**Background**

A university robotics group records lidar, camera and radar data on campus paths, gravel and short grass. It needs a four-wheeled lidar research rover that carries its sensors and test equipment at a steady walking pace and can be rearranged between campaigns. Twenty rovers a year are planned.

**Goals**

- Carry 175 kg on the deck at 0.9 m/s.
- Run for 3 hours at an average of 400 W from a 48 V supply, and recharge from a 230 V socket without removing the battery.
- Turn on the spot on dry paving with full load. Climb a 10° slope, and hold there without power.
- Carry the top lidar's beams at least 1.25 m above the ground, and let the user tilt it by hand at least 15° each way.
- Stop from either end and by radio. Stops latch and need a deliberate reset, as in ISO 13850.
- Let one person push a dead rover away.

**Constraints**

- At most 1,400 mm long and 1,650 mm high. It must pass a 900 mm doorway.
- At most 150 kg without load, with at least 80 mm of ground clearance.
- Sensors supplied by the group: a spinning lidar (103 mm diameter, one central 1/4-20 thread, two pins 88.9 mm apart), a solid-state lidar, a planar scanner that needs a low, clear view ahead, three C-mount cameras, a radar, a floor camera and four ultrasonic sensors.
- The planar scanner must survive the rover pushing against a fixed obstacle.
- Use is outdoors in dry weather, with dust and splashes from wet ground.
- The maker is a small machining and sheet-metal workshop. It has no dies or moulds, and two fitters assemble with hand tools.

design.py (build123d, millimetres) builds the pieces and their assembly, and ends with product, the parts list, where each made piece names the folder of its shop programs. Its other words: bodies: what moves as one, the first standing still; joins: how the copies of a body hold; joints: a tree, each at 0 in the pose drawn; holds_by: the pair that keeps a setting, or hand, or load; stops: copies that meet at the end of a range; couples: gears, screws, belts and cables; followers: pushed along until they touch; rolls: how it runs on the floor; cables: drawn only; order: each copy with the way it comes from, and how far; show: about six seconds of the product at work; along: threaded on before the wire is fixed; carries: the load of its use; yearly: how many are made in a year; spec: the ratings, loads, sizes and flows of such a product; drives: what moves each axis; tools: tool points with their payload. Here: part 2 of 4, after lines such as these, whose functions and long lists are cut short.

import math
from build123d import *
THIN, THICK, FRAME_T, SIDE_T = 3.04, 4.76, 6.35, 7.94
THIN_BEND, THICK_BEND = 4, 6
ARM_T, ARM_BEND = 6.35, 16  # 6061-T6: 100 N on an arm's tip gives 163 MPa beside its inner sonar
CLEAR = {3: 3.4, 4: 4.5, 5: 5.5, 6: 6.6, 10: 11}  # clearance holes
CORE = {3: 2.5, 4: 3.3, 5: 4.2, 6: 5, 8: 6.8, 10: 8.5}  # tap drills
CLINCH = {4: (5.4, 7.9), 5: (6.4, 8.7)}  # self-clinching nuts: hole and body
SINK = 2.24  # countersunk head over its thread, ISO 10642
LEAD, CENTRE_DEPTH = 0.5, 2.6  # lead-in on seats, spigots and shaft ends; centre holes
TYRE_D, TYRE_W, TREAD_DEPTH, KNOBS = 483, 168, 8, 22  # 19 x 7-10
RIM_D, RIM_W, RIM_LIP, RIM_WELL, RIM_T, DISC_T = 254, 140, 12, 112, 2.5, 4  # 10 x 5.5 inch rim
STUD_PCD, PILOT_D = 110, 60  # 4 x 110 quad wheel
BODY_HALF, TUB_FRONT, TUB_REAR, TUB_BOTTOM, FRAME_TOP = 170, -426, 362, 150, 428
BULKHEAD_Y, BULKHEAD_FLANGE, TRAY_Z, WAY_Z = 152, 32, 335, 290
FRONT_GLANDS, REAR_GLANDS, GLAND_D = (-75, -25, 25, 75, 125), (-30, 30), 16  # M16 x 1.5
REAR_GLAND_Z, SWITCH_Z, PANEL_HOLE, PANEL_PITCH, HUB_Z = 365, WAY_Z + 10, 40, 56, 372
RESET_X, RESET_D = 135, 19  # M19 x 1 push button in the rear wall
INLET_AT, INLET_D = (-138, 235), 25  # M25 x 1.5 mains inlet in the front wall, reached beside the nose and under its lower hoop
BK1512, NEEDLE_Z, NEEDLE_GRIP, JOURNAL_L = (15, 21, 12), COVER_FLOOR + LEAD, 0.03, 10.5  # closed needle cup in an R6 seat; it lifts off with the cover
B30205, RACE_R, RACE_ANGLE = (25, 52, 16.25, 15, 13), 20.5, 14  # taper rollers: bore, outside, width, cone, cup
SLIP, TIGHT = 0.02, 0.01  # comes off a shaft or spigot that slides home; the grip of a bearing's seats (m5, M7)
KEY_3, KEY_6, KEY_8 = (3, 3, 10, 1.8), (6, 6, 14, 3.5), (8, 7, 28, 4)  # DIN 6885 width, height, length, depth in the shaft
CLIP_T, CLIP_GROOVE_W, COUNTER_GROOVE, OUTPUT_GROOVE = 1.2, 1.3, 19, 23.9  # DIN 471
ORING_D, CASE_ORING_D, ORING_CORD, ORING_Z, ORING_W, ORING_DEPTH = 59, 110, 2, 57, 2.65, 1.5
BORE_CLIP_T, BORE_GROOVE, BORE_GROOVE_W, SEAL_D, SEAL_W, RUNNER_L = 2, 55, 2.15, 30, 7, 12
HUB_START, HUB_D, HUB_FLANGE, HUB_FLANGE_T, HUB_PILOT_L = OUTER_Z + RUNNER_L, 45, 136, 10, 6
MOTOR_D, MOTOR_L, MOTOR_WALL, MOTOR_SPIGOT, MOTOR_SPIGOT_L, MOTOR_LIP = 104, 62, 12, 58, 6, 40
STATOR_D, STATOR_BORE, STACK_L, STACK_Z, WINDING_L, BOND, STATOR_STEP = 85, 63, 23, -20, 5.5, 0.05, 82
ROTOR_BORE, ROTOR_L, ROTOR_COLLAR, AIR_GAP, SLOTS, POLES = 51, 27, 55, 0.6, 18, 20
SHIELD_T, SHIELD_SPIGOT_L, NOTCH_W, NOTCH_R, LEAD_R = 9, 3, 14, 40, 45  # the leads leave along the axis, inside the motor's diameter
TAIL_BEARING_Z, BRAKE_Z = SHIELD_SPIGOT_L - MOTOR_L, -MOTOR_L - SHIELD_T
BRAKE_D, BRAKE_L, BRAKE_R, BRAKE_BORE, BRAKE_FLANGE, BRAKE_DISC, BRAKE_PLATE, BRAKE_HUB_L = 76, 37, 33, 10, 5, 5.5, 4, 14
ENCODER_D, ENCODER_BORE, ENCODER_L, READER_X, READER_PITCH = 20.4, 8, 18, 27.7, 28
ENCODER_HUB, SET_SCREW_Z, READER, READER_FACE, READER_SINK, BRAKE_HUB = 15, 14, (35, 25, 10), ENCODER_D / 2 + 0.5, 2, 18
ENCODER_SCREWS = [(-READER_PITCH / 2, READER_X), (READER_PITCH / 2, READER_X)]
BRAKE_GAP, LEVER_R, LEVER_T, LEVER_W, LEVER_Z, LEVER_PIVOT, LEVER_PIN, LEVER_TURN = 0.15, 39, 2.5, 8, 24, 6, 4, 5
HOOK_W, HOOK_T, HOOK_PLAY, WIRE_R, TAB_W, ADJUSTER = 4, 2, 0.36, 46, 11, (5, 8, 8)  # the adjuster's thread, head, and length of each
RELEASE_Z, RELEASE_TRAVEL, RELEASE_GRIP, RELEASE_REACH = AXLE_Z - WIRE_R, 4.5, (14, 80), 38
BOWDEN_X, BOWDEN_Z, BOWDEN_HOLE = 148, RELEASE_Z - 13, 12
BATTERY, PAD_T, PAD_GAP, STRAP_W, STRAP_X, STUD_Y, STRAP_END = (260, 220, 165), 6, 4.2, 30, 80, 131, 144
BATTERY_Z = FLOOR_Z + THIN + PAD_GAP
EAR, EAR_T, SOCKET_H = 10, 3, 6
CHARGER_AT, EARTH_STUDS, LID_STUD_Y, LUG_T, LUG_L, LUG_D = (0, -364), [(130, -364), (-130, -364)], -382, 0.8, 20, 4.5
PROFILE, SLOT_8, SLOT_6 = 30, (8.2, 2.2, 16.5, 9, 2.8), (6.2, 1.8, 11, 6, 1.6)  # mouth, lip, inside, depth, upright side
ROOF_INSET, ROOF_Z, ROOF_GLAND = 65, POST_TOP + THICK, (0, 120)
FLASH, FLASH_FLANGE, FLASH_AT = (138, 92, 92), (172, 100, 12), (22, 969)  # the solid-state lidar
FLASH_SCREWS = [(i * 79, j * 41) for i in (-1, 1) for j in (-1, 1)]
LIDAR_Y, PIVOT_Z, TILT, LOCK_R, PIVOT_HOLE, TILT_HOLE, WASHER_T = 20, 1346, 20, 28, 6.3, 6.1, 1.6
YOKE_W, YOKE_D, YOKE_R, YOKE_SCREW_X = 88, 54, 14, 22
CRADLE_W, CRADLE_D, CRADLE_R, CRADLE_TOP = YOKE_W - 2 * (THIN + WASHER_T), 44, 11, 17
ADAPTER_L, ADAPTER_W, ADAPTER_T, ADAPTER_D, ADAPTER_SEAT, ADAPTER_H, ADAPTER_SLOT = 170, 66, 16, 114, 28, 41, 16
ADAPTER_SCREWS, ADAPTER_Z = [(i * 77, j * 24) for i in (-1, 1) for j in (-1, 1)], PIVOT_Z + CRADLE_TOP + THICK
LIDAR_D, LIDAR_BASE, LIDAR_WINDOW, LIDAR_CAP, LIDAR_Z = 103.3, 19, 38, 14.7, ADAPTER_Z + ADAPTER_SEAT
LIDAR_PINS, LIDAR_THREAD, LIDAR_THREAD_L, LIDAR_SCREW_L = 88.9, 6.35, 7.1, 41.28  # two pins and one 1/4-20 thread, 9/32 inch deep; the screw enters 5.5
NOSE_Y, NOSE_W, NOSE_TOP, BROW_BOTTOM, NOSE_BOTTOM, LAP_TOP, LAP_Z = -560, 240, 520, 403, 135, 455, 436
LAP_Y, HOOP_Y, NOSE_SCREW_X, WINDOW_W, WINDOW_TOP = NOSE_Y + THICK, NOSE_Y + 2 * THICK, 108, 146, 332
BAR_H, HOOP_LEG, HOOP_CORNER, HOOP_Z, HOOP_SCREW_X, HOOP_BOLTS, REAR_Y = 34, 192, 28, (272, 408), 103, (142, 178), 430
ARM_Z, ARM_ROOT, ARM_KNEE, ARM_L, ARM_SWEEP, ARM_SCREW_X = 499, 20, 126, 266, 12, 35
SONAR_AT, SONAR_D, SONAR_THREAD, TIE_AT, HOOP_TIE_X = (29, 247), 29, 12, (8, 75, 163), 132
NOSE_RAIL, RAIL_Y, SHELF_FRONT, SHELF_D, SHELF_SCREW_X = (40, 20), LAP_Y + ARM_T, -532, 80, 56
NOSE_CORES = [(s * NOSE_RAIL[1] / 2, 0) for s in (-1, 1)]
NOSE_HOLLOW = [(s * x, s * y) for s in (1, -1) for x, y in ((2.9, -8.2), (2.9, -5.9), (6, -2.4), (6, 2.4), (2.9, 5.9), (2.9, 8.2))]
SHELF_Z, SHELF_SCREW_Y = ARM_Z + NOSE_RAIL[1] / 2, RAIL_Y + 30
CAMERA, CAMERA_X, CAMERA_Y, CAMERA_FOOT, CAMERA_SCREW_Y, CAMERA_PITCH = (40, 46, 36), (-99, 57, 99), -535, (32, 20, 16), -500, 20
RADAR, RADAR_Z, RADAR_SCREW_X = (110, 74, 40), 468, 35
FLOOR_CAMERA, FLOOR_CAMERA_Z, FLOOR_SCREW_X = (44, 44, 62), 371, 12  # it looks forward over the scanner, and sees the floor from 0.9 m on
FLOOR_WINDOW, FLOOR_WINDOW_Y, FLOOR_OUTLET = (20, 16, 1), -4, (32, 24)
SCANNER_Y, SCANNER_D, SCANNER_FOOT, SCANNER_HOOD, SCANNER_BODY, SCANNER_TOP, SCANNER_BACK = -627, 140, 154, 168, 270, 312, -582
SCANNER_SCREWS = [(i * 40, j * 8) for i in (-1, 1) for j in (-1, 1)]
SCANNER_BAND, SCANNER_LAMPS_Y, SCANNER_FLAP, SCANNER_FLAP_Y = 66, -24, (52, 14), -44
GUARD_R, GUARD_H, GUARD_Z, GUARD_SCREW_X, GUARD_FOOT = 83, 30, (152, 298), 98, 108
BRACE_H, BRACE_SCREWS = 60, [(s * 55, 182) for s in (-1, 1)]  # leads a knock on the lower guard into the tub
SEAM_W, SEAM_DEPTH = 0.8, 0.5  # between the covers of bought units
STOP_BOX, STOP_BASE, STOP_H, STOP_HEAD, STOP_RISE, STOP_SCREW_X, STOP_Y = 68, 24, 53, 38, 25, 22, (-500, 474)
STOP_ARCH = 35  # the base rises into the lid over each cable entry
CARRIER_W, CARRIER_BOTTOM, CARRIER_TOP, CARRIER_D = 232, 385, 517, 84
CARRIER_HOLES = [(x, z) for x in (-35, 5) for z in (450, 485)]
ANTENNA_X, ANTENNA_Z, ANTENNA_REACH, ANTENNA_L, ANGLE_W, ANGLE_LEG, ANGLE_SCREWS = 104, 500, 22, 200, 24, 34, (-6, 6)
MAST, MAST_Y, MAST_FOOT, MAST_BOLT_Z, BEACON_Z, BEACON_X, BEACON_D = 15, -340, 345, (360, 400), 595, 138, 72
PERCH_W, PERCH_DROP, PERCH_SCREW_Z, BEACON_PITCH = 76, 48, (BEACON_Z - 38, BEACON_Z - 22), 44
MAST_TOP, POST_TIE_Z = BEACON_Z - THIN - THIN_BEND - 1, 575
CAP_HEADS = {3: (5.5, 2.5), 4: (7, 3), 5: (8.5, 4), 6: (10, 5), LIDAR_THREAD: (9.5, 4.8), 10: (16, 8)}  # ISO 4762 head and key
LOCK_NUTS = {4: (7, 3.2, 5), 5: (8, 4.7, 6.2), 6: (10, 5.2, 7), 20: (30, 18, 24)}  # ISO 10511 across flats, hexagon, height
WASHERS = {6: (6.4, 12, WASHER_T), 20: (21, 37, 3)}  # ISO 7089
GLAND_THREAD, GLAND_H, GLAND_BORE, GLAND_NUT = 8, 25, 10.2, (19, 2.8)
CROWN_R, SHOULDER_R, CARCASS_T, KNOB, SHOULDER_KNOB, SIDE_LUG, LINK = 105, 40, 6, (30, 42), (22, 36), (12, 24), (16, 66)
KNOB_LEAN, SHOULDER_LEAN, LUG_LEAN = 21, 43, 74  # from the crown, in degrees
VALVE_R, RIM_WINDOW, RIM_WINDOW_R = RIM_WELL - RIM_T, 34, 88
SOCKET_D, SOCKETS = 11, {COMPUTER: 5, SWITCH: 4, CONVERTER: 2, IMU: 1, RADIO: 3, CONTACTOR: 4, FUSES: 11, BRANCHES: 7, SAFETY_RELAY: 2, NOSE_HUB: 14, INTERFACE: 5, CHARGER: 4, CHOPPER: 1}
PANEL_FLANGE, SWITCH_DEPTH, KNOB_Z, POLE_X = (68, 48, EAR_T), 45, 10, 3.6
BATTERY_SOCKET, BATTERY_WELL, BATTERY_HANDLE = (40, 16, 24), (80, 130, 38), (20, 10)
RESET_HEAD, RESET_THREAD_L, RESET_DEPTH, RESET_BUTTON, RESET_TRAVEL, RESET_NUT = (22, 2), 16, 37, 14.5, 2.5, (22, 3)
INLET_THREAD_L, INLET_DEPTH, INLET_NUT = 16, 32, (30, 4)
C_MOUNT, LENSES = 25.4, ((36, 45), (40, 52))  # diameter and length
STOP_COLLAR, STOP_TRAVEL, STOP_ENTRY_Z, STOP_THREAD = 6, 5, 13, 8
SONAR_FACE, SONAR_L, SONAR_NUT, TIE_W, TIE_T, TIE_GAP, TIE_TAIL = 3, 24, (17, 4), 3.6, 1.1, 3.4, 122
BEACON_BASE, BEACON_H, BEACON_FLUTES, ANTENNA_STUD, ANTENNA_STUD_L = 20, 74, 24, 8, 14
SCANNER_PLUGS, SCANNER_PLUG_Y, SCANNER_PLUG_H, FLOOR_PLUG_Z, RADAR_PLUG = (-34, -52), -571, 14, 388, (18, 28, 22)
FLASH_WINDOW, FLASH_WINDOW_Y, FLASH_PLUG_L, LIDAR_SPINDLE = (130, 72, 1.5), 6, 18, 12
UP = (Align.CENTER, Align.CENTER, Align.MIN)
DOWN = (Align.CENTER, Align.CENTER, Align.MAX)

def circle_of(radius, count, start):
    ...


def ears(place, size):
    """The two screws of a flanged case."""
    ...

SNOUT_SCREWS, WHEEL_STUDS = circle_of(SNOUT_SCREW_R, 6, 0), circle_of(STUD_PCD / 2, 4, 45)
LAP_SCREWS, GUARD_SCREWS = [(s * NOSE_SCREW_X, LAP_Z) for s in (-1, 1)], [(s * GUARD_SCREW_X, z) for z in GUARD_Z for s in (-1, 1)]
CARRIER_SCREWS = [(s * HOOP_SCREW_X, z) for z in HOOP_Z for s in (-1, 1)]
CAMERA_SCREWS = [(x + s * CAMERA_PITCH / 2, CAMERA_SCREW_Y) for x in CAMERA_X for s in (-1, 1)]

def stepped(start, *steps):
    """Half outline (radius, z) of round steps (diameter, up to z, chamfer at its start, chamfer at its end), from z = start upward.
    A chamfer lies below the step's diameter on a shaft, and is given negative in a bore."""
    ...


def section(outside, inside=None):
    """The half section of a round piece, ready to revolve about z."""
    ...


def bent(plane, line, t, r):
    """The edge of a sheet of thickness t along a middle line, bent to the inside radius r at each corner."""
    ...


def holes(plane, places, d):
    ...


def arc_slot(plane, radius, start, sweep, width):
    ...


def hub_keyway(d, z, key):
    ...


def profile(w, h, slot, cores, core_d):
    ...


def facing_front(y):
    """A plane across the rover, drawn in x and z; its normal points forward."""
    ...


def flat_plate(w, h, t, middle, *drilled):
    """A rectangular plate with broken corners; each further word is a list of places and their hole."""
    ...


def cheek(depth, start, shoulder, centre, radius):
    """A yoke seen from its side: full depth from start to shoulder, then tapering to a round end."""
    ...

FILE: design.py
def make_lidar_yoke():
    foot, side = ROOF_Z - PIVOT_Z, (YOKE_W - THIN) / 2
    with BuildPart() as yoke:
        extrude(bent(Plane.XZ, [(-side, YOKE_R + 1), (-side, foot + THIN / 2), (side, foot + THIN / 2), (side, YOKE_R + 1)], THIN, THIN_BEND), YOKE_D / 2, both=True)
        extrude(cheek(YOKE_D, foot, foot + 20, 0, YOKE_R), YOKE_W, both=True, mode=Mode.INTERSECT)
        extrude(holes(Plane.YZ, [(0, 0)], PIVOT_HOLE), YOKE_W, both=True, mode=Mode.SUBTRACT)
        extrude(arc_slot(Plane.YZ, LOCK_R, 270 - TILT, 2 * TILT, PIVOT_HOLE), YOKE_W, both=True, mode=Mode.SUBTRACT)
        extrude(holes(Plane.XY.offset(foot), [(-YOKE_SCREW_X, 0), (YOKE_SCREW_X, 0)], CLEAR[6]), THIN, mode=Mode.SUBTRACT)
    return yoke.part


def make_lidar_cradle():
    low, side, top = -LOCK_R - CRADLE_R - 1, (CRADLE_W - THIN) / 2, CRADLE_TOP - THIN / 2
    with BuildPart() as cradle:
        extrude(bent(Plane.XZ, [(-side, low), (-side, top), (side, top), (side, low)], THIN, THIN_BEND), CRADLE_D / 2, both=True)
        extrude(cheek(CRADLE_D, CRADLE_TOP, 0, -LOCK_R, CRADLE_R), YOKE_W, both=True, mode=Mode.INTERSECT)
        extrude(holes(Plane.YZ, [(0, 0), (0, -LOCK_R)], TILT_HOLE), YOKE_W, both=True, mode=Mode.SUBTRACT)
        extrude(holes(Plane.XY.offset(CRADLE_TOP), [(0, 0)], CLEAR[6]), -THIN, mode=Mode.SUBTRACT)
        extrude(holes(Plane.XY.offset(CRADLE_TOP), [(-YOKE_SCREW_X, 0), (YOKE_SCREW_X, 0)], CLEAR[4]), -THIN, mode=Mode.SUBTRACT)
    return cradle.part


def make_lidar_plate():
    return flat_plate(ADAPTER_L, ADAPTER_W, THICK, (0, 0), ([(0, 0)], CLEAR[6]), ([(-YOKE_SCREW_X, 0), (YOKE_SCREW_X, 0), *ADAPTER_SCREWS], 4))


def make_lidar_adapter():
    with BuildPart() as adapter:
        with BuildSketch():
            RectangleRounded(ADAPTER_L, ADAPTER_W, 3)
        extrude(amount=ADAPTER_T)
        Cylinder(ADAPTER_D / 2, ADAPTER_H, align=UP)
        revolve(section(stepped(ADAPTER_SEAT, (LIDAR_D + 0.7, ADAPTER_H, 0, -1))), Axis.Z, mode=Mode.SUBTRACT)
        with Locations((0, ADAPTER_D / 2, ADAPTER_SEAT)):
            Box(ADAPTER_SLOT, 20, ADAPTER_H, align=UP, mode=Mode.SUBTRACT)  # for the lidar's cable
        with Locations((-LIDAR_PINS / 2, 0, ADAPTER_SEAT), (LIDAR_PINS / 2, 0, ADAPTER_SEAT)):
            Cylinder(1.8, 3, align=UP)
        with Locations(*[(x, y, ADAPTER_T) for x, y in ADAPTER_SCREWS]):
            CounterBoreHole(CLEAR[4] / 2, 4, 1)
        extrude(holes(Plane.XY, [(0, 0)], 7), ADAPTER_SEAT, mode=Mode.SUBTRACT)
        extrude(holes(Plane.XY, [(-YOKE_SCREW_X, 0), (YOKE_SCREW_X, 0)], 7), 2, mode=Mode.SUBTRACT)  # clears the cradle's screws
    return adapter.part


# The nose and the rear carrier


def make_hoop():
    side, front, corner = BODY_HALF + THICK / 2, THICK / 2, HOOP_CORNER
    with BuildPart() as hoop:
        line = [(-side, HOOP_LEG), (-side, front + corner), (corner - side, front), (side - corner, front), (side, front + corner), (side, HOOP_LEG)]
        extrude(bent(Plane.XY, line, THICK, THICK_BEND), BAR_H / 2, both=True)
        extrude(holes(Plane.YZ, [(y, 0) for y in HOOP_BOLTS], CLEAR[6]), 2 * BODY_HALF, both=True, mode=Mode.SUBTRACT)
        extrude(holes(Plane.XZ, [(-HOOP_SCREW_X, 0), (HOOP_SCREW_X, 0)], CLEAR[6]), -THICK, mode=Mode.SUBTRACT)
        extrude(holes(Plane.XZ, SCANNER_SCREWS, CLEAR[5]), -THICK, mode=Mode.SUBTRACT)
    return hoop.part


def make_nose_plate():
    with BuildPart() as plate:
        with BuildSketch():
            with Locations((0, (NOSE_BOTTOM + LAP_TOP) / 2)):
                RectangleRounded(NOSE_W, LAP_TOP - NOSE_BOTTOM, 1.5)
            RectangleRounded(WINDOW_W, 2 * WINDOW_TOP, 3, mode=Mode.SUBTRACT)  # the scanner stands between the two cheeks
            with Locations(*LAP_SCREWS, *GUARD_SCREWS, *[(s * FLOOR_SCREW_X, FLOOR_CAMERA_Z) for s in (-1, 1)]):
                Circle(CLEAR[5] / 2, mode=Mode.SUBTRACT)
        extrude(amount=THICK)
        with Locations(*[(x, z, THICK) for x, z in CARRIER_SCREWS]):
            CounterSinkHole(CLEAR[6] / 2, 6 * SINK / 2, counter_sink_angle=90)
    return plate.part


def make_brow_plate():
    with BuildPart() as plate:
        with BuildSketch():
            with Locations((0, (BROW_BOTTOM + NOSE_TOP) / 2)):
                RectangleRounded(NOSE_W, NOSE_TOP - BROW_BOTTOM, 1.5)
            with Locations(*[(s * x, z) for s in (-1, 1) for x, z in ((NOSE_SCREW_X, ARM_Z), (NOSE_SCREW_X, LAP_Z), (RADAR_SCREW_X, RADAR_Z))]):
                Circle(CLEAR[5] / 2, mode=Mode.SUBTRACT)
        extrude(amount=THICK)
        with Locations((-ARM_SCREW_X, ARM_Z, THICK), (ARM_SCREW_X, ARM_Z, THICK)):
            CounterSinkHole(CLEAR[5] / 2, 5 * SINK / 2, counter_sink_angle=90)  # behind the radar
    return plate.part


def along_arm(distance):
    """The plane of the side arm's middle at that distance beyond its knee; its normal points forward."""
    return Plane(Pos(ARM_KNEE, ARM_T / 2) * Rot(0, 0, ARM_SWEEP) * Pos(distance, 0) * Plane.XZ.location)


def make_side_arm():
    tip = along_arm(ARM_L).origin
    with BuildPart() as arm:
        extrude(bent(Plane.XY, [(ARM_ROOT, ARM_T / 2), (ARM_KNEE, ARM_T / 2), (tip.X, tip.Y)], ARM_T, ARM_BEND), BAR_H / 2, both=True)
        fillet(arm.edges().filter_by(Plane.XY).group_by(Axis.X)[-1], 2)
        extrude(holes(Plane.XZ, [(ARM_SCREW_X, 0), (NOSE_SCREW_X, 0)], CLEAR[5]), -ARM_T, mode=Mode.SUBTRACT)
        extrude(holes(along_arm(0), [(x, 0) for x in SONAR_AT], SONAR_THREAD + 0.4), ARM_T, both=True, mode=Mode.SUBTRACT)
    return arm.part


def make_nose_rail():
    with BuildPart() as bar:
        extrude(profile(*NOSE_RAIL, SLOT_6, NOSE_CORES, CORE[5]), NOSE_W / 2, both=True)
        with BuildSketch():
            Polygon(*NOSE_HOLLOW, align=None)
        extrude(amount=NOSE_W / 2, both=True, mode=Mode.SUBTRACT)
    return bar.part


def make_nose_shelf():
    middle = SHELF_FRONT + SHELF_D / 2
    stop = [(s * STOP_SCREW_X, STOP_Y[0]) for s in (-1, 1)]
    spare = [(-SHELF_SCREW_X + i * 12, middle + j * 14) for i in (-1, 0, 1) for j in (-0.5, 0.5, 1.5)]
    with BuildPart() as shelf:
        add(flat_plate(NOSE_W, SHELF_D, THICK, (0, middle), (CAMERA_SCREWS, CLEAR[3]), (stop, CLEAR[4]), (spare, 5)))
        with Locations(*[(s * SHELF_SCREW_X, SHELF_SCREW_Y - middle, THICK) for s in (-1, 1)]):
            CounterSinkHole(CLEAR[5] / 2, 5 * SINK / 2, counter_sink_angle=90)
    return shelf.part


def make_camera_foot():
    with BuildPart() as foot:
        Box(*CAMERA_FOOT, align=UP)
        extrude(holes(Plane.XY, [(-CAMERA_PITCH / 2, 0), (CAMERA_PITCH / 2, 0)], CLEAR[3]), CAMERA_FOOT[2], mode=Mode.SUBTRACT)
    return foot.part


def make_guard():
    reach, side = LAP_Y - SCANNER_Y, GUARD_R - THICK / 2
    with BuildPart() as guard:
        for s in (-1, 1):
            extrude(bent(Plane.XY, [(s * GUARD_FOOT, reach - THICK / 2), (s * side, reach - THICK / 2), (s * side, 0)], THICK, THICK_BEND), GUARD_H / 2, both=True)
        with BuildSketch():
            with BuildLine():
                ThreePointArc((-GUARD_R, 0), (0, -GUARD_R), (GUARD_R, 0))
                ThreePointArc((THICK - GUARD_R, 0), (0, THICK - GUARD_R), (GUARD_R - THICK, 0))
                for s in (-1, 1):
                    Line((s * GUARD_R, 0), (s * (GUARD_R - THICK), 0))
            make_face()
        extrude(amount=GUARD_H / 2, both=True)
        extrude(holes(facing_front(reach), [(-GUARD_SCREW_X, 0), (GUARD_SCREW_X, 0)], CLEAR[5]), THICK, mode=Mode.SUBTRACT)
    return guard.part


def make_nose_brace():
    side, foot, web, low = GUARD_R - THICK / 2, HOOP_Y + THICK / 2, TUB_FRONT - THICK / 2, GUARD_Z[0] - GUARD_H / 2
    with BuildPart() as brace:
        extrude(bent(Plane.XY.offset(low), [(-GUARD_FOOT, foot), (-side, foot), (-side, web), (side, web), (side, foot), (GUARD_FOOT, foot)], THICK, THICK_BEND), BRACE_H, dir=(0, 0, 1))
        for y, places in ((foot, GUARD_SCREWS[:2]), (web, BRACE_SCREWS)):
            extrude(holes(facing_front(y), places, CLEAR[5]), THICK, both=True, mode=Mode.SUBTRACT)
    return brace.part


def make_rear_carrier():
    top = CARRIER_TOP - THIN / 2
    with BuildPart() as carrier:
        extrude(bent(Plane.YZ, [(THIN / 2, CARRIER_BOTTOM), (THIN / 2, top), (CARRIER_D, top)], THIN, THIN_BEND), CARRIER_W / 2, both=True)
        fillet(carrier.edges().filter_by(Axis.Z).group_by(Axis.Y)[-1], 3)
        for places, d in (([(s * HOOP_SCREW_X, HOOP_Z[1]) for s in (-1, 1)], CLEAR[6]), (CARRIER_HOLES + [(ANTENNA_X + x, ANTENNA_Z - ANGLE_LEG + 8) for x in ANGLE_SCREWS], CLEAR[4])):
            extrude(holes(Plane.XZ, places, d), -THIN, mode=Mode.SUBTRACT)
        extrude(holes(Plane.XY.offset(CARRIER_TOP), [(s * STOP_SCREW_X, STOP_Y[1] - REAR_Y) for s in (-1, 1)], CLEAR[4]), -THIN, mode=Mode.SUBTRACT)
    return carrier.part


def make_antenna_angle():
    with BuildPart() as angle:
        extrude(bent(Plane.YZ, [(-THIN / 2, -ANGLE_LEG), (-THIN / 2, -THIN / 2), (-ANGLE_LEG, -THIN / 2)], THIN, THIN_BEND), ANGLE_W / 2, both=True)
        extrude(holes(Plane.XZ, [(x, 8 - ANGLE_LEG) for x in ANGLE_SCREWS], CLEAR[4]), THIN, mode=Mode.SUBTRACT)
        extrude(holes(Plane.XY, [(0, -ANTENNA_REACH)], 8.4), -THIN, mode=Mode.SUBTRACT)
    return angle.part


def make_beacon_mast():
    with BuildPart() as mast:
        Box(MAST, MAST, MAST_TOP - MAST_FOOT, align=UP)
        for heights, d in ((MAST_BOLT_Z, CLEAR[6]), (PERCH_SCREW_Z, 5)):
            extrude(holes(Plane.YZ, [(0, z - MAST_FOOT) for z in heights], d), MAST, both=True, mode=Mode.SUBTRACT)
    return mast.part


def make_beacon_bracket():
    side = BODY_HALF + MAST + THIN / 2 - BEACON_X
    with BuildPart() as bracket:
        extrude(bent(Plane.XZ, [(-BEACON_D / 2, -THIN / 2), (side, -THIN / 2), (side, -PERCH_DROP)], THIN, THIN_BEND), PERCH_W / 2, both=True)
        extrude(holes(Plane.YZ.offset(side), [(0, z - BEACON_Z) for z in PERCH_SCREW_Z], CLEAR[5]), THIN, both=True, mode=Mode.SUBTRACT)
        extrude(holes(Plane.XY, [(0, -BEACON_PITCH / 2), (0, BEACON_PITCH / 2)], CLEAR[4]), -THIN, mode=Mode.SUBTRACT)
        extrude(holes(Plane.XY, [(0, 0)], 12), -THIN, mode=Mode.SUBTRACT)
    return bracket.part


# Bought fasteners, bearings and seals


def hexagon(flats, z=0):
    with BuildSketch(Plane.XY.offset(z)) as outline:
        RegularPolygon(flats / 2, 6, major_radius=False)
    return outline.sketch


def make_ring(bore, outside, width):
    with BuildPart() as ring:
        revolve(section(stepped(0, (outside, width)), stepped(0, (bore, width))), Axis.Z)
    return ring.part


def make_pin(d, length):
    with BuildPart() as pin:
        revolve(section(stepped(0, (d, length, 0, d / 10))), Axis.Z)
    return pin.part


def make_cap_screw(d, length):
    head, key = CAP_HEADS[d]
    with BuildPart() as screw:
        revolve(section(stepped(-length, (d, 0, d / 10), (head, d, 0, d / 10))), Axis.Z)
        extrude(hexagon(key, d), -0.55 * d, mode=Mode.SUBTRACT)
    return screw.part


def make_countersunk_screw(d, length):
    with BuildPart() as screw:
        revolve(section([*stepped(-length, (d, d * (1 - SINK) / 2, d / 10)), (d * SINK / 2, 0)]), Axis.Z)
        extrude(hexagon(0.6 * d), -0.4 * d, mode=Mode.SUBTRACT)
    return screw.part


def make_core_screw():  # ISO 7380 M8 x 20
    with BuildPart() as screw:
        revolve(section([*stepped(-20, (8, 0, 0.6), (14, 0.7)), (6.3, 1.8), (2.8, 4.4)]), Axis.Z)
        extrude(hexagon(5, 4.4), -2.6, mode=Mode.SUBTRACT)
    return screw.part


def make_set_screw():  # ISO 4026 M3 x 4
    with BuildPart() as screw:
        revolve(section(stepped(-4, (3, 0, 0.35))), Axis.Z)
        extrude(hexagon(1.5), -1.5, mode=Mode.SUBTRACT)
    return screw.part


def make_nut(d, flats, height, collar=None):
    with BuildPart() as nut:
        extrude(hexagon(flats), height)
        if collar:
            Cylinder(collar[0] / 2, collar[1], align=UP)
        Hole(d / 2)
    return nut.part


def make_lock_nut(d):
    flats, body, height = LOCK_NUTS[d]
    return make_nut(d, flats, body, (0.94 * flats, height))


def make_clinch_nut(d):
    with BuildPart() as nut:
        revolve(section(stepped(-0.9, (CLINCH[d][0], 0), (CLINCH[d][1], 2)), stepped(-0.9, (d, 2))), Axis.Z)
    return nut.part


def make_hammer_nut(d, length, width, body, bevel, neck, spring=None):
    with BuildPart() as nut:
        for reach, amount in ((length, -body), (width, neck)):
            with BuildSketch() as plan:
                Rectangle(width, reach)
                fillet([v for v in plan.vertices() if v.X * v.Y > 0], 0.45 * width)  # so that it can turn one way
            extrude(amount=amount)
        with BuildSketch(Plane.YZ):
            with Locations((-length / 2, -body), (length / 2, -body)):
                RegularPolygon(bevel, 4)
        extrude(amount=width, both=True, mode=Mode.SUBTRACT)
        Hole(d / 2)
        if spring:
            with Locations((0, 0, -body - spring[2])):
                add(make_ring(*spring))
    return nut.part


def make_bearing(bore, outside, width, over):
    return make_ring(bore, over, width), make_ring(over + 0.6, outside, width)


def race(z):
    """Radius of the taper bearing's outer raceway, so far from the cup's back."""
    return RACE_R + z * math.tan(math.radians(RACE_ANGLE))


def make_taper_cup():
    with BuildPart() as cup:
        revolve(section(stepped(0, (B30205[1], B30205[4], LEAD)), [(race(z), z) for z in (0, B30205[4])]), Axis.Z)
    return cup.part


def make_taper_cone():  # with its rollers as one ring
    bore, _, back, width, cup = B30205
    rollers = [(race(z) - 0.03, z) for z in (back - width + 1, cup - 0.5)]
    with BuildPart() as cone:
        revolve(section([(bore / 2 + 4, back - width), *rollers, (bore / 2 + 9.3, cup + 1.5), (bore / 2 + 7, cup + 1.5), (bore / 2 + 7, back)], stepped(back - width, (bore, back))), Axis.Z)
    return cone.part


def make_needle_cup():  # with its needles as one ring
    bore, outside, width = BK1512
    with BuildPart() as cup:
        revolve(section(stepped(0, (outside, width, LEAD, LEAD))), Axis.Z)
        Cylinder((bore + SLIP) / 2, width - 1, align=UP, mode=Mode.SUBTRACT)
    return cup.part


def make_key(width, height, length, _):  # DIN 6885 A
    with BuildPart() as key:
        with BuildSketch():
            SlotOverall(length, width)
        extrude(amount=height)
        chamfer(key.edges().group_by(Axis.Z)[0] + key.edges().group_by(Axis.Z)[-1], width / 25)
    return key.part


def make_shaft_circlip(groove_d, lug, back, gap):  # DIN 471
    inner = groove_d / 2
    with BuildPart() as clip:
        with BuildSketch():
            with Locations((0, 0.2 * back)):
                Circle(inner + 0.8 * back)
            Rectangle(gap + 2 * lug, inner + lug, align=(Align.CENTER, Align.MAX))
            Circle(inner + lug, mode=Mode.INTERSECT)
            Circle(inner, mode=Mode.SUBTRACT)
            Rectangle(gap, 2 * inner, align=(Align.CENTER, Align.MAX), mode=Mode.SUBTRACT)
            with Locations((-(gap + lug) / 2, -inner - 0.4 * lug), ((gap + lug) / 2, -inner - 0.4 * lug)):
                Circle(1, mode=Mode.SUBTRACT)
        extrude(amount=CLIP_T)
    return clip.part


def make_bore_circlip(lug=6.7, back=4.7, gap=7.6):  # DIN 472
    outer = BORE_GROOVE / 2
    with BuildPart() as clip:
        with BuildSketch():
            Circle(outer + back)
            with Locations((0, -0.2 * back)):
                Circle(outer - 0.8 * back, mode=Mode.SUBTRACT)
            with Locations((0, -outer)):
                Rectangle(gap + 2 * lug, 2 * lug)
            Circle(outer, mode=Mode.INTERSECT)
            Rectangle(gap, 2 * outer, align=(Align.CENTER, Align.MAX), mode=Mode.SUBTRACT)
            with Locations((-(gap + lug) / 2, 0.6 * lug - outer), ((gap + lug) / 2, 0.6 * lug - outer)):
                Circle(1.25, mode=Mode.SUBTRACT)
        extrude(amount=BORE_CLIP_T)
    return clip.part


def make_shaft_seal():
    r, outer = SEAL_D / 2, B30205[1] / 2
    with BuildPart() as seal:
        revolve(section([(outer - 0.7, 0), (outer, 0.7), (outer, SEAL_W), (r + 1.5, SEAL_W)], [(outer - 3, 0), (outer - 3, 5), (r + 2.2, 5), (r + 2.2, 0.4), (r + 1.6, 0.4), (r, 2), (r + 1.5, 5)]), Axis.Z)
    return seal.part


def make_o_ring(bore):
    with BuildPart() as ring:
        Torus((bore + ORING_CORD) / 2, ORING_CORD / 2)
    return ring.part


def make_grommet():
    with BuildPart() as grommet:
        Cylinder(BOWDEN_HOLE / 2 + 2.5, 2, align=UP)
        fillet(grommet.edges().filter_by(GeomType.CIRCLE), 0.8)
        Cylinder(BOWDEN_HOLE / 2, 3, align=DOWN)
        with Locations((0, 0, -3)):
            Cone(BOWDEN_HOLE / 2 - 0.5, BOWDEN_HOLE / 2 + 0.8, 3, align=DOWN)
        Hole(BOWDEN_HOLE / 2 - 2)
    return grommet.part


def make_gland():
    with BuildPart() as gland:
        revolve(section(stepped(-GLAND_THREAD, (GLAND_D, 0), (15.2, 5.5), (21.3, GLAND_H, 0, 3))), Axis.Z)
        extrude(hexagon(GLAND_NUT[0]), 3.5)
        Hole(GLAND_BORE / 2)
    return gland.part


def make_post_cap():
    with BuildPart() as cap:
        with BuildSketch():
            RectangleRounded(PROFILE, PROFILE, 2)
        extrude(amount=-3)
        add(make_pin(CORE[8] + 0.08, 10))
    return cap.part


def make_cable_tie(width, depth, tail):
    """Closed round a bar of width x depth; the head lies on +x."""
    with BuildPart() as tie:
        with BuildSketch():
            RectangleRounded(width + 2 * TIE_T, depth + 2 * TIE_T, TIE_T)
            Rectangle(width, depth, mode=Mode.SUBTRACT)
            with Locations((width / 2, depth / 2 - 2)):
                Rectangle(tail, TIE_T, align=(Align.MIN, Align.CENTER))
        extrude(amount=TIE_W / 2, both=True)
        with Locations((width / 2, depth / 2 - 2)):
            Box(4.5, 6, TIE_W + 2.6, align=(Align.MIN, Align.CENTER, Align.CENTER))
    return tie.part


# Bought wheel


def tread_plane(lean):
    """Tangent to the carcass, that many degrees from the crown, at +x; its y runs round the tyre."""
    crown, turn = TYRE_D / 2 - TREAD_DEPTH - CROWN_R, math.radians(lean)
    corner = math.asin((TYRE_W / 2 - SHOULDER_R) / (CROWN_R - SHOULDER_R))
    way = lambda a: Vector(math.cos(a), 0, math.sin(a))
    spot = Vector(crown, 0, 0) + way(max(-corner, min(corner, turn))) * (CROWN_R - SHOULDER_R) + way(turn) * SHOULDER_R
    return Plane(spot, x_dir=way(turn - math.pi / 2), z_dir=way(turn))


def cross(size, arm):
    """An X of width and length, with arms so thick."""
    x, y = size[0] / 2, size[1] / 2
    quarter = [(0.9 * arm, 0), (x, y - 0.7 * arm), (x - 0.7 * arm, y)]
    half = [*quarter, (0, 1.1 * arm), *[(-a, b) for a, b in quarter[:0:-1]]]
    return half + [(-a, -b) for a, b in half]


def tread_pitch():
    """The knobs of one pitch; those of the two sides are staggered."""
    with BuildPart() as knobs:
        with BuildSketch(tread_plane(0).offset(-3)):
            Polygon(*[(i * a, i * b) for i in (1, -1) for a, b in ((3.5, -LINK[1] / 2), (LINK[0] / 2, 0), (3.5, LINK[1] / 2))], align=None)
        extrude(amount=2 * TREAD_DEPTH)
        Cylinder(TYRE_D / 2, TYRE_W, rotation=(0, 0, 180), mode=Mode.INTERSECT)
        with Locations((TYRE_D / 2, -LINK[1] / 7, 0), (TYRE_D / 2, LINK[1] / 7, 0)):
            Box(3.4, 12, 7, mode=Mode.SUBTRACT)  # two pits in each link
        for side in (-1, 1):
            for lean, shift, outline, height in (
                (KNOB_LEAN, 0.25, cross(KNOB, 9), TREAD_DEPTH),
                (SHOULDER_LEAN, -0.25, cross(SHOULDER_KNOB, 8), TREAD_DEPTH - 1),
                (LUG_LEAN, 0.25, cross(SIDE_LUG, 5), 3.5),
            ):
                plane = Plane(Rot(0, 0, side * shift * 360 / KNOBS) * tread_plane(side * lean).location)
                with BuildSketch(plane.offset(height)):
                    Polygon(*outline, align=None)
                extrude(amount=-height - 3.5)
                if lean == KNOB_LEAN:
                    with BuildSketch(plane.offset(height)):
                        Polygon(*cross((KNOB[0] - 9, KNOB[1] - 10), 3.5), align=None)
                    extrude(amount=-2, mode=Mode.SUBTRACT)
    return knobs.solids()


def make_tyre():
    spot = lambda lean, inward=0: tuple(tread_plane(lean).offset(-inward).origin)[::2]
    corner = math.degrees(math.asin((TYRE_W / 2 - SHOULDER_R) / (CROWN_R - SHOULDER_R)))
    with BuildPart() as tyre:
        with BuildSketch(Plane.XZ):
            with BuildLine():
                for wall in (0, CARCASS_T):
                    ThreePointArc(spot(-corner, wall), spot(0, wall), spot(corner, wall))
                    for s in (-1, 1):
                        ThreePointArc(spot(s * corner, wall), spot(s * LUG_LEAN, wall), spot(s * 90, wall))
                        TangentArc(spot(s * 90, wall), (RIM_D / 2 + RIM_LIP, s * (RIM_W / 2 - 1.5 * wall)), tangent=(-1, 0))
                for s in (-1, 1):
                    heel, toe = s * RIM_W / 2, s * (RIM_W / 2 - 1.5 * CARCASS_T)
                    Polyline((RIM_D / 2 + RIM_LIP, heel), (RIM_D / 2, heel), (RIM_D / 2, toe), (RIM_D / 2 + RIM_LIP, toe))
            make_face()
        revolve(axis=Axis.Z)
        with PolarLocations(0, KNOBS, 180 / KNOBS):
            add(tread_pitch())
    return tyre.part


def make_rim():
    half = [(RIM_WELL, 26), (RIM_D / 2, 42), (RIM_D / 2, RIM_W / 2), (RIM_D / 2 + RIM_LIP, RIM_W / 2)]
    under = [(RIM_WELL - RIM_T, 27), (RIM_D / 2 - RIM_T, 43), (RIM_D / 2 - RIM_T, RIM_W / 2 + RIM_T), (RIM_D / 2 + RIM_LIP, RIM_W / 2 + RIM_T)]
    both = lambda points: [(r, -z) for r, z in points[::-1]] + points
    with BuildPart() as rim:
        revolve(section(both(half), both(under)), Axis.Z)
        with BuildSketch(Plane.XY.offset(HUB_FLANGE_T)):
            Circle(RIM_WELL - 1)
            for places, d in (([(0, 0)], PILOT_D), (WHEEL_STUDS, CLEAR[10]), (circle_of(RIM_WINDOW_R, 8, 22.5), RIM_WINDOW - 6)):
                with Locations(*places):
                    Circle(d / 2, mode=Mode.SUBTRACT)
        extrude(amount=DISC_T)
        with Locations(Location((VALVE_R + 8, 0, 33), (0, -45, 0))):
            Cylinder(4, 32, align=UP)  # the valve
    return rim.part


# Bought motor, brake and encoder


def make_stator():
    with BuildPart() as stack:
        add(make_ring(STATOR_BORE, STATOR_D, STACK_L))
        with PolarLocations(STATOR_BORE / 2, SLOTS):
            Box(2.4, 1.2, STACK_L, align=UP, mode=Mode.SUBTRACT)
    return stack.part


def make_windings():
    outer, inner = STATOR_D - 4.4, STATOR_BORE + 2.6
    with BuildPart() as windings:
        for z in (-WINDING_L, STACK_L):
            revolve(section(stepped(z, (outer, z + WINDING_L, 1, 1)), stepped(z, (inner, z + WINDING_L, -1, -1))), Axis.Z)
    return windings.part

def make_hall_board():
    with BuildPart() as board:
        with BuildSketch(Plane.XY.offset(STACK_L + WINDING_L)):
            Circle(STATOR_D / 2 - 4)
            Circle(STATOR_BORE / 2 + 0.4, mode=Mode.SUBTRACT)
            Rectangle(STATOR_D, STATOR_D, align=(Align.CENTER, Align.MIN), mode=Mode.SUBTRACT)
        extrude(amount=1.2)
        for width, inner, outer, start in ((10, NOTCH_R - 4.5, NOTCH_R + 1, STACK_L + WINDING_L), (NOTCH_W - 0.6, NOTCH_R, LEAD_R + 5, STACK_Z + MOTOR_L + 0.3)):
            with Locations((0, -inner, start)):
                Box(width, outer - inner, STACK_Z - BRAKE_Z - LEAD - start, align=(Align.CENTER, Align.MAX, Align.MIN))  # the leads' boot, in the shield's notch
    return board.part


def make_rotor():
    outer = STATOR_BORE - 2 * AIR_GAP
    with BuildPart() as rotor:
        add(make_ring(ROTOR_BORE, outer, ROTOR_L))
        with PolarLocations(outer / 2, POLES):
            Box(6, 0.5, ROTOR_L, align=UP, mode=Mode.SUBTRACT)
    return rotor.part


def make_brake_body():
    coil, screws = BRAKE_FLANGE + BRAKE_DISC + BRAKE_PLATE + BRAKE_GAP, circle_of(BRAKE_R, 3, 90)
    with BuildPart() as body:
        Cylinder(BRAKE_D / 2, BRAKE_FLANGE, align=UP)
        revolve(section(stepped(coil, (BRAKE_D, BRAKE_L, 0, 0.8))), Axis.Z)
        extrude(holes(Plane.XY, screws, 7), coil + 1)
        extrude(holes(Plane.YZ, [(-LEVER_PIVOT, LEVER_Z)], LEVER_PIN), LEVER_R + LEVER_T - 1, both=True)
        extrude(holes(Plane.XY, screws, 4.3), BRAKE_L, mode=Mode.SUBTRACT)
        Hole(BRAKE_HUB / 2 + 0.5)
    return body.part


def make_brake_plate():
    root, link, lip = BRAKE_D / 2 - 2, LEVER_R + LEVER_T + 0.5, LEVER_Z + LEVER_W / 2 + HOOK_PLAY - BRAKE_FLANGE - BRAKE_DISC
    with BuildPart() as plate:
        add(make_ring(BRAKE_HUB + 1, BRAKE_D - 1, BRAKE_PLATE))
        extrude(holes(Plane.XY, circle_of(BRAKE_R, 3, 90), 7.4), BRAKE_PLATE, mode=Mode.SUBTRACT)
        with BuildSketch(Plane.XZ):  # a hook on each side, by which the lever lifts it
            for s in (-1, 1):
                corners = [(root, 0), (link + HOOK_T, 0), (link + HOOK_T, lip + HOOK_T), (LEVER_R, lip + HOOK_T), (LEVER_R, lip), (link, lip), (link, BRAKE_PLATE), (root, BRAKE_PLATE)]
                Polygon(*[(s * x, z) for x, z in corners[::s]], align=None)
        extrude(amount=HOOK_W)
    return plate.part


def make_brake_lever():
    with BuildPart() as lever:
        with BuildSketch(Plane.XY.offset(LEVER_Z)):
            Circle(LEVER_R + LEVER_T)
            SlotCenterPoint((0, WIRE_R / 2), (0, WIRE_R), TAB_W)
            Circle(LEVER_R, mode=Mode.SUBTRACT)
            with Locations((0, -LEVER_PIVOT - LEVER_W / 2)):
                Rectangle(2 * BRAKE_D, BRAKE_D, align=(Align.CENTER, Align.MAX), mode=Mode.SUBTRACT)
            with Locations((0, WIRE_R)):
                Circle(1.25, mode=Mode.SUBTRACT)
        extrude(amount=LEVER_W / 2, both=True)
        extrude(holes(Plane.YZ, [(-LEVER_PIVOT, LEVER_Z)], LEVER_PIN + 0.06), BRAKE_D, both=True, mode=Mode.SUBTRACT)
    return lever.part


def make_cable_adjuster():
    thread, head, length = ADJUSTER
    with BuildPart() as adjuster:
        revolve(section(stepped(-length, (thread, 0, LEAD), (head, length, 0, LEAD)), stepped(-length, (2.5, length))), Axis.Z)
    return adjuster.part


def make_brake_disc():
    with BuildPart() as disc:
        revolve(section(stepped(0, (2 * BRAKE_R - 9, BRAKE_DISC), (BRAKE_HUB, BRAKE_HUB_L)), stepped(0, (BRAKE_BORE, BRAKE_HUB_L))), Axis.Z)
        extrude(hub_keyway(BRAKE_BORE, 0, KEY_3), BRAKE_HUB_L, mode=Mode.SUBTRACT)
    return disc.part


def make_encoder_ring():
    with BuildPart() as ring:
        revolve(section(stepped(0, (ENCODER_D, READER[2]), (ENCODER_HUB, ENCODER_L, 0, LEAD)), stepped(0, (ENCODER_BORE, ENCODER_L))), Axis.Z)
        extrude(holes(Plane.YZ, [(0, SET_SCREW_Z)], 3), ENCODER_HUB, mode=Mode.SUBTRACT)
    return ring.part


def make_encoder_reader():
    with BuildPart() as reader:
        with BuildSketch():
            with Locations((0, -READER_FACE - READER[1] / 2)):
                RectangleRounded(*READER[:2], 1.5)
        extrude(amount=READER[2])
        with Locations(*[(x, -y, READER[2]) for x, y in ENCODER_SCREWS]):
            CounterBoreHole(CLEAR[3] / 2, 2.9, READER_SINK)
        extrude(holes(Plane.XZ.offset(READER_FACE + READER[1]), [(0, READER[2] / 2)], 7), 4)
    return reader.part


# Bought electrics and sensors


def sockets(size):
    """The sockets on the lid of a flanged case."""
    columns = min(SOCKETS[size], math.ceil(math.sqrt(SOCKETS[size] * size[0] / size[1])))
    rows = math.ceil(SOCKETS[size] / columns)
    return [((k % columns - (columns - 1) / 2) * size[0] / (columns + 0.3), (k // columns - (rows - 1) / 2) * size[1] / (rows + 0.3)) for k in range(SOCKETS[size])]


def make_case(size, ribs=0):
    with BuildPart() as case:
        with BuildSketch():
            RectangleRounded(size[0] + 2 * EAR, 0.6 * size[1], 3)
            with Locations(*ears((0, 0), size)):
                Circle(CLEAR[4] / 2, mode=Mode.SUBTRACT)
        extrude(amount=EAR_T)
        with BuildSketch():
            RectangleRounded(*size[:2], 3)
        extrude(amount=size[2])
        if ribs:
            with Locations((0, 0, EAR_T)), GridLocations(size[0] / (ribs + 2), size[1], ribs, 2):
                Box(3, 10, size[2], align=UP, mode=Mode.SUBTRACT)
        extrude(holes(Plane.XY.offset(size[2]), sockets(size), SOCKET_D), SOCKET_H)
    return case.part


def make_battery():
    with BuildPart() as battery:
        with BuildSketch():
            RectangleRounded(*BATTERY[:2], 6)
        extrude(amount=BATTERY[2])
        chamfer(battery.edges().group_by(Axis.Z)[-1], 4)
        with BuildSketch(Plane.XY.offset(BATTERY[2])):
            RectangleRounded(*BATTERY_WELL[:2], 10)
        extrude(amount=-BATTERY_WELL[2], mode=Mode.SUBTRACT)
        with Locations((0, 0, BATTERY[2])):
            Box(BATTERY_HANDLE[0], BATTERY_WELL[1], BATTERY_HANDLE[1], align=DOWN)  # its sunk handle
        with Locations((0, BATTERY[1] / 2, WAY_Z - BATTERY_Z)):
            Box(*BATTERY_SOCKET, align=(Align.CENTER, Align.MIN, Align.CENTER))
        extrude(holes(facing_front(-BATTERY[1] / 2), [(0, WAY_Z - BATTERY_Z)], 16), BATTERY_SOCKET[1])  # its charge port
    return battery.part


def panel_case():
    """A barrel through the rear wall, with a flange for two screws."""
    with BuildPart() as case:
        with BuildSketch():
            RectangleRounded(*PANEL_FLANGE[:2], 6)
            with GridLocations(PANEL_PITCH, 0, 2, 1):
                Circle(CLEAR[4] / 2, mode=Mode.SUBTRACT)
        extrude(amount=PANEL_FLANGE[2])
        revolve(section(stepped(-SWITCH_DEPTH, (PANEL_HOLE - 1, KNOB_Z, 1, 1))), Axis.Z)
    return case.part


def make_main_switch():
    with BuildPart() as switch:
        add(panel_case())
        revolve(section(stepped(-12, (16, -7.9), (10.2, KNOB_Z))), Axis.Z, mode=Mode.SUBTRACT)
        extrude(arc_slot(Plane.XY.offset(KNOB_Z), 13, 0, 90, 4.05), 3.5, both=True, mode=Mode.SUBTRACT)  # the knob's quarter turn
    return switch.part


def make_switch_knob():
    with BuildPart() as knob:
        revolve(section(stepped(-11.9, (15.6, -8), (10, KNOB_Z + 0.1), (PANEL_HOLE - 4, KNOB_Z + 5, 0, 1))), Axis.Z)
        with BuildSketch(Plane.XY.offset(KNOB_Z + 4)):
            SlotOverall(PANEL_HOLE, 10, rotation=90)
        extrude(amount=16)
        extrude(holes(Plane.XY.offset(KNOB_Z + 1), [(13, 0)], 4), -4)
    return knob.part


def make_release_case():
    with BuildPart() as case:
        add(panel_case())
        revolve(section(stepped(-20, (16, RELEASE_TRAVEL - 16), (10.1, KNOB_Z))), Axis.Z, mode=Mode.SUBTRACT)
    return case.part


def make_release_handle():
    with BuildPart() as handle:
        extrude(holes(Plane.YZ, [(0, RELEASE_REACH)], RELEASE_GRIP[0]), RELEASE_GRIP[1] / 2, both=True)
        fillet(handle.edges().filter_by(GeomType.CIRCLE), 3)
        revolve(section(stepped(-20, (15.6, -16), (10, RELEASE_REACH))), Axis.Z)
    return handle.part


def make_reset_case():
    with BuildPart() as case:
        revolve(section(stepped(-RESET_DEPTH, (RESET_D - 2, -RESET_THREAD_L), (RESET_D, 0), (*RESET_HEAD, 0, 0.8))), Axis.Z)
        revolve(section(stepped(-6 - RESET_TRAVEL, (RESET_BUTTON + 1.5, -4), (RESET_BUTTON + 0.1, RESET_HEAD[1]))), Axis.Z, mode=Mode.SUBTRACT)
    return case.part


def make_reset_button():
    with BuildPart() as button:
        revolve(section(stepped(-6, (RESET_BUTTON + 1.2, -4), (RESET_BUTTON, RESET_HEAD[1] + 0.3, 0, 0.3))), Axis.Z)
    return button.part


def make_earth_lug():
    with BuildPart() as lug:
        with BuildSketch():
            Circle(WASHERS[6][1] / 2)
            Rectangle(LUG_D - 1, LUG_L, align=(Align.CENTER, Align.MAX))
            Circle(WASHERS[6][0] / 2, mode=Mode.SUBTRACT)
        extrude(amount=LUG_T)
        extrude(holes(facing_front(-LUG_L), [(0, LUG_D / 2 + 0.1)], LUG_D), -8)
    return lug.part


def make_stop_base():
    with BuildPart() as base:
        with BuildSketch():
            RectangleRounded(STOP_BOX, STOP_BOX, 5)
        extrude(amount=STOP_BASE)
        extrude(holes(Plane.XZ, [(0, STOP_ENTRY_Z)], STOP_ARCH), STOP_BOX / 2, both=True)
        split(bisect_by=Plane.XY)
        with Locations((0, 0, STOP_THREAD + 2)):
            Box(STOP_BOX - 6, STOP_BOX - 2 * GLAND_THREAD, STOP_BASE, align=UP, mode=Mode.SUBTRACT)
        extrude(holes(facing_front(STOP_BOX / 2), [(0, STOP_ENTRY_Z)], GLAND_D), GLAND_THREAD + 4, mode=Mode.SUBTRACT)
        extrude(holes(facing_front(-STOP_BOX / 2), [(0, STOP_ENTRY_Z)], GLAND_D + 2), 1.5)  # the unused entry's plug
        extrude(holes(Plane.XY, [(-STOP_SCREW_X, 0), (STOP_SCREW_X, 0)], 4), STOP_THREAD, mode=Mode.SUBTRACT)
    return base.part


def make_stop_lid():
    with BuildPart() as lid:
        with BuildSketch(Plane.XY.offset(STOP_BASE)):
            RectangleRounded(STOP_BOX, STOP_BOX, 5)
        extrude(amount=STOP_H - STOP_BASE, taper=3)
        fillet(lid.edges().group_by(Axis.Z)[-1], 2.5)
        Box(STOP_BOX - 20, STOP_BOX - 20, STOP_H - 3, align=UP, mode=Mode.SUBTRACT)
        extrude(holes(Plane.XZ, [(0, STOP_ENTRY_Z)], STOP_ARCH), STOP_BOX, both=True, mode=Mode.SUBTRACT)
        revolve(section(stepped(STOP_H, (29.5, STOP_H + STOP_COLLAR, 0, 1))), Axis.Z)
        Hole(9.1)
        with Locations((0, 0, STOP_H)), GridLocations(STOP_BOX - 17, STOP_BOX - 17, 2, 2):
            Hole(3, 4)  # the lid's sunk screws
            with Locations((0, 0, -4)):
                Cylinder(2.6, 2.5, align=UP)
    return lid.part


def make_stop_head():
    with BuildPart() as head:
        revolve(section(stepped(STOP_H - 6, (22, STOP_H - 3), (18, STOP_H + STOP_COLLAR + STOP_TRAVEL), (STOP_HEAD, STOP_H + STOP_RISE, 1))), Axis.Z)
        fillet(head.edges().group_by(Axis.Z)[-1], 5)
    return head.part


def make_lidar_base():
    with BuildPart() as base:
        revolve(section(stepped(0, (LIDAR_D, LIDAR_BASE, 0.8), (LIDAR_SPINDLE, LIDAR_BASE + 14), (LIDAR_SPINDLE + 5, LIDAR_BASE + 16))), Axis.Z)
        extrude(holes(Plane.XY, [(0, 0)], LIDAR_THREAD), LIDAR_THREAD_L, mode=Mode.SUBTRACT)
        extrude(holes(Plane.XY, [(-LIDAR_PINS / 2, 0), (LIDAR_PINS / 2, 0)], 4), 5, mode=Mode.SUBTRACT)
        extrude(holes(facing_front(LIDAR_D / 2 - 2), [(0, LIDAR_BASE / 2)], 11), -12)  # the cable's sleeve
    return base.part


def make_lidar_rotor():
    with BuildPart() as rotor:
        revolve(section(stepped(0.1, (LIDAR_D - 14, 3), (24, 13.9)), stepped(0.1, (LIDAR_SPINDLE + 0.1, 13.9))), Axis.Z)
        with Locations((0, -25, 3)):
            Box(62, 14, LIDAR_WINDOW - 5, align=UP)
        extrude(holes(facing_front(-32), [(-15, 19), (15, 19)], 26), 2)  # sending and receiving lens
        for s in (-1, 1):
            with Locations(Location((s * 23, 10, 3), (0, 0, s * 12))):
                Box(1.6, 50, LIDAR_WINDOW - 6, align=UP)  # laser board and detector board
    return rotor.part


def make_lidar_cap():
    with BuildPart() as cap:
        revolve(section(stepped(0, (LIDAR_D, LIDAR_CAP, 0, 1))), Axis.Z)
    return cap.part


def make_flash_lidar():
    with BuildPart() as lidar:
        with BuildSketch():
            RectangleRounded(*FLASH_FLANGE[:2], 5)
        extrude(amount=FLASH_FLANGE[2])
        with BuildSketch():
            RectangleRounded(*FLASH[:2], 3)
        extrude(amount=FLASH[2])
        with Locations((0, FLASH_WINDOW_Y, FLASH[2])):
            Box(*FLASH_WINDOW, align=DOWN, mode=Mode.SUBTRACT)
        extrude(holes(Plane.XY, FLASH_SCREWS, CLEAR[5]), FLASH_FLANGE[2], mode=Mode.SUBTRACT)
        extrude(holes(Plane.XY.offset(FLASH_FLANGE[2]), [(s * FLASH_SCREWS[0][0], 12) for s in (-1, 1)], 14), 6)  # breather and spare socket
        Cylinder(9, FLASH_PLUG_L, align=DOWN)
    return lidar.part


def make_slab(size):
    with BuildPart() as slab:
        Box(*size, align=UP)
    return slab.part


def seam(plane, w, h):
    """The groove between two covers, round a case of w x h."""
    with BuildPart() as gap:
        with BuildSketch(plane):
            Rectangle(w + 2, h + 2)
            Rectangle(w - 2 * SEAM_DEPTH, h - 2 * SEAM_DEPTH, mode=Mode.SUBTRACT)
        extrude(amount=SEAM_W / 2, both=True)
    return gap.part


def make_camera():
    """Its lens looks along -y from the origin."""
    with BuildPart() as camera:
        Box(*CAMERA, align=(Align.CENTER, Align.MIN, Align.CENTER))
        chamfer(camera.edges().filter_by(Axis.Y), 2)
        add(seam(facing_front(8), CAMERA[0], CAMERA[2]), mode=Mode.SUBTRACT)  # behind the lens flange
        extrude(holes(Plane.XZ, [(0, 0)], C_MOUNT), -6, mode=Mode.SUBTRACT)
        extrude(holes(facing_front(CAMERA[1]), [(0, 0)], SOCKET_D), -SOCKET_H)
        extrude(holes(Plane.XY.offset(-CAMERA[2] / 2), [(s * CAMERA_PITCH / 2, CAMERA_SCREW_Y - CAMERA_Y) for s in (-1, 1)], 3), 6, mode=Mode.SUBTRACT)
    return camera.part


def make_lens(d, length):
    with BuildPart() as lens:
        rings = stepped(-4, (C_MOUNT, 0), (d - 5, 6), (d - 1, 0.4 * length, 0.5, 0.5), (d - 3, 0.45 * length), (d, 0.75 * length, 0.5, 0.5), (d - 2, 0.8 * length), (d, length, 0.5, 0.5))
        revolve(section(rings), Axis.Z)
        revolve(section([(d / 2 - 8, length - 6), (d / 2 - 2.5, length - 2), (d / 2 - 2.5, length)]), Axis.Z, mode=Mode.SUBTRACT)
    return lens.part


def make_radar():
    with BuildPart() as radar:
        with BuildSketch():
            RectangleRounded(*RADAR[:2], 5)
        extrude(amount=RADAR[2])
        fillet(radar.edges().group_by(Axis.Z)[-1], 3)
        with Locations((0, 0, 0.7 * RADAR[2])):
            Box(2 * RADAR[0], 2 * RADAR[1], 1, mode=Mode.SUBTRACT)  # the radome's seam
            Box(RADAR[0] - 4, RADAR[1] - 4, 1)
        with Locations((-RADAR[0] / 2, RADAR_PLUG[1] / 4, RADAR_PLUG[2] / 2 + 4)):
            Box(*RADAR_PLUG, align=(Align.MAX, Align.CENTER, Align.CENTER))
        extrude(holes(Plane.XY, [(-RADAR_SCREW_X, 0), (RADAR_SCREW_X, 0)], 5), 10, mode=Mode.SUBTRACT)
    return radar.part


def make_floor_camera():
    """Its y points up, and its window looks along z."""
    width, depth, height = FLOOR_CAMERA
    with BuildPart() as camera:
        Box(width, height, depth, align=UP)
        chamfer(camera.edges().filter_by(Axis.Y), 1.5)
        with Locations((0, FLOOR_WINDOW_Y, depth)):
            Box(*FLOOR_WINDOW, align=DOWN, mode=Mode.SUBTRACT)
        lid = Plane((0, height / 2, depth / 2), x_dir=(1, 0, 0), z_dir=(0, 1, 0))
        add(seam(lid.offset(-3), width, depth), mode=Mode.SUBTRACT)
        extrude(holes(lid, [(i * (width / 2 - 4.5), j * (depth / 2 - 4.5)) for i in (-1, 1) for j in (-1, 1)], 4), 1)  # the lid's screws
        extrude(holes(Plane.YZ.offset(-width / 2), [(FLOOR_PLUG_Z - FLOOR_CAMERA_Z, depth / 2)], SOCKET_D), -SOCKET_H)
        extrude(holes(Plane.XY, [(-FLOOR_SCREW_X, 0), (FLOOR_SCREW_X, 0)], 5), 10, mode=Mode.SUBTRACT)
    return camera.part


def make_floor_outlet():
    """The round boot under the floor camera, where its power lead leaves."""
    with BuildPart() as outlet:
        revolve(section(stepped(0, (FLOOR_OUTLET[0] - 4, 4), (*FLOOR_OUTLET, LEAD, 2))), Axis.Z)
    return outlet.part


def scanner_plan(z, d):
    """Round in front and square behind."""
    with BuildSketch(Plane.XY.offset(z)) as plan:
        Circle(d / 2)
        Rectangle(d, d, align=(Align.CENTER, Align.MIN))
        with Locations((0, SCANNER_BACK - SCANNER_Y)):
            Rectangle(2 * d, d, align=(Align.CENTER, Align.MIN), mode=Mode.SUBTRACT)
    return plan.sketch


def make_scanner_body():
    with BuildPart() as body:
        extrude(scanner_plan(SCANNER_BODY, SCANNER_D), SCANNER_TOP - SCANNER_BODY)
        top = body.edges().group_by(Axis.Z)[-1]
        chamfer(top - top.group_by(Axis.Y)[-1], 12)
        with Locations((0, SCANNER_LAMPS_Y, SCANNER_TOP)), GridLocations(15, 12, 3, 2):
            Hole(3, 0.8)  # six lamps
        with BuildSketch(Plane.XY.offset(SCANNER_TOP)):
            with Locations((0, SCANNER_FLAP_Y)):  # the service flap and its screw
                Rectangle(*SCANNER_FLAP)
                Rectangle(*[size - 2 * SEAM_W for size in SCANNER_FLAP], mode=Mode.SUBTRACT)
            with Locations((8 - SCANNER_FLAP[0] / 2, SCANNER_FLAP_Y)):
                Circle(5)
                Circle(5 - SEAM_W, mode=Mode.SUBTRACT)
                Rectangle(10 - SEAM_W, SEAM_W, rotation=45)
            with GridLocations(SCANNER_BAND, 0, 2, 1):  # the seams of the display's band
                Rectangle(SEAM_W, SCANNER_D)
        extrude(amount=-SEAM_DEPTH, mode=Mode.SUBTRACT)
    return body.part


def make_scanner_hood():
    with BuildPart() as hood:
        revolve(section([(SCANNER_D / 2 - 7, SCANNER_HOOD), (SCANNER_D / 2 - 18, SCANNER_BODY - 30)]), Axis.Z)
        extrude(scanner_plan(SCANNER_BODY - 30, SCANNER_D - 2), 30)
        extrude(scanner_plan(SCANNER_HOOD, SCANNER_D), SCANNER_BODY - SCANNER_HOOD, mode=Mode.INTERSECT)
    return hood.part


def make_scanner_foot():
    with BuildPart() as foot:
        extrude(scanner_plan(SCANNER_FOOT, SCANNER_D + 4), SCANNER_HOOD - SCANNER_FOOT)
        fillet(foot.edges().group_by(Axis.Z)[0], 3)
    return foot.part


def make_scanner_back():
    depth, face = HOOP_Y - SCANNER_BACK, HOOP_Y - SCANNER_Y
    with BuildPart() as back:
        with Locations((0, face - depth / 2, SCANNER_FOOT)):
            Box(SCANNER_D, depth, SCANNER_TOP - 4 - SCANNER_FOOT, align=UP)
        extrude(holes(Plane.XY.offset(SCANNER_TOP - 4), [(x, SCANNER_PLUG_Y - SCANNER_Y) for x in SCANNER_PLUGS], 15), SCANNER_PLUG_H)
        extrude(holes(facing_front(face), [(x, z + HOOP_Z[0]) for x, z in SCANNER_SCREWS], 5), 10, mode=Mode.SUBTRACT)
    return back.part


def make_sonar():
    with BuildPart() as sonar:
        revolve(section(stepped(-SONAR_L, (SONAR_THREAD, 0, 1), (SONAR_D, SONAR_FACE, 0, 1))), Axis.Z)
        revolve(section(stepped(SONAR_FACE - 0.6, (16, SONAR_FACE)), stepped(SONAR_FACE - 0.6, (14, SONAR_FACE))), Axis.Z, mode=Mode.SUBTRACT)
    return sonar.part


def make_beacon_base():
    with BuildPart() as base:
        revolve(section(stepped(0, (BEACON_D, BEACON_BASE, 0, 1))), Axis.Z)
        extrude(holes(Plane.XY, [(0, -BEACON_PITCH / 2), (0, BEACON_PITCH / 2)], 4), 10, mode=Mode.SUBTRACT)
    return base.part


def make_beacon_dome():
    foot, crown = BEACON_D / 2 - 2, 19
    with BuildPart() as dome:
        revolve(section([(foot, BEACON_BASE), (foot, BEACON_BASE + 8), (foot - 2, BEACON_BASE + 9), (crown, BEACON_H)]), Axis.Z)
        fillet(dome.edges().group_by(Axis.Z)[-1], 14)
        flank = Vector(crown - foot + 2, 0, BEACON_H - BEACON_BASE - 9).normalized()
        start = Vector(foot - 2, 0, BEACON_BASE + 9) + flank * 2
        with PolarLocations(0, BEACON_FLUTES), Locations(Plane(start, z_dir=flank)):  # the lens: flutes below, rings above
            Cylinder(1, 18, align=UP, mode=Mode.SUBTRACT)
        for ring in (start + flank * along for along in (21, 25.5, 30)):
            with Locations((0, 0, ring.Z)):
                Torus(ring.X, 0.8, mode=Mode.SUBTRACT)
        revolve(section([(foot - 4, BEACON_BASE), (crown - 4, BEACON_H - 8)]), Axis.Z, mode=Mode.SUBTRACT)
    return dome.part


def make_antenna():
    with BuildPart() as antenna:
        revolve(section(stepped(-ANTENNA_STUD_L, (ANTENNA_STUD, 0, LEAD), (14, 8), (11, 26, 0, 1), (13, 44, 1, 1), (9, ANTENNA_L, 0, 2))), Axis.Z)
    return antenna.part


def make_mains_inlet():
    """With its cap on."""
    with BuildPart() as inlet:
        revolve(section(stepped(-INLET_DEPTH, (INLET_D - 2, -INLET_THREAD_L), (INLET_D, 0), (32, 4), (26, 5), (29, 24, 0, 2))), Axis.Z)
    return inlet.part


# Places

X, Y, Z = Vector(1, 0, 0), Vector(0, 1, 0), Vector(0, 0, 1)
FLIP = Rot(180, 0, 0)
SIDES, ENDS = (-1, 1), (-1, 1)


def aim(x, y, z, way, along=None):
    """A place whose z points that way: a screw's head lies on that side."""
    return Plane((x, y, z), x_dir=along or (Y if abs(Vector(way).X) > 0.5 else X), z_dir=way).location


def on(frames, places, z=0, turn=Location()):
    """Each place (x, y) at the height z of each frame."""
    return [frame * Pos(x, y, z) * turn for frame in frames for x, y in places]


def up(frames, z, turn=Location()):
    return on(frames, [(0, 0)], z, turn)


def keyed(frames, d, z, key):
    return [frame * aim(d / 2 - key[3], 0, z, X, Z) for frame in frames]


FLOOR = [Location()]
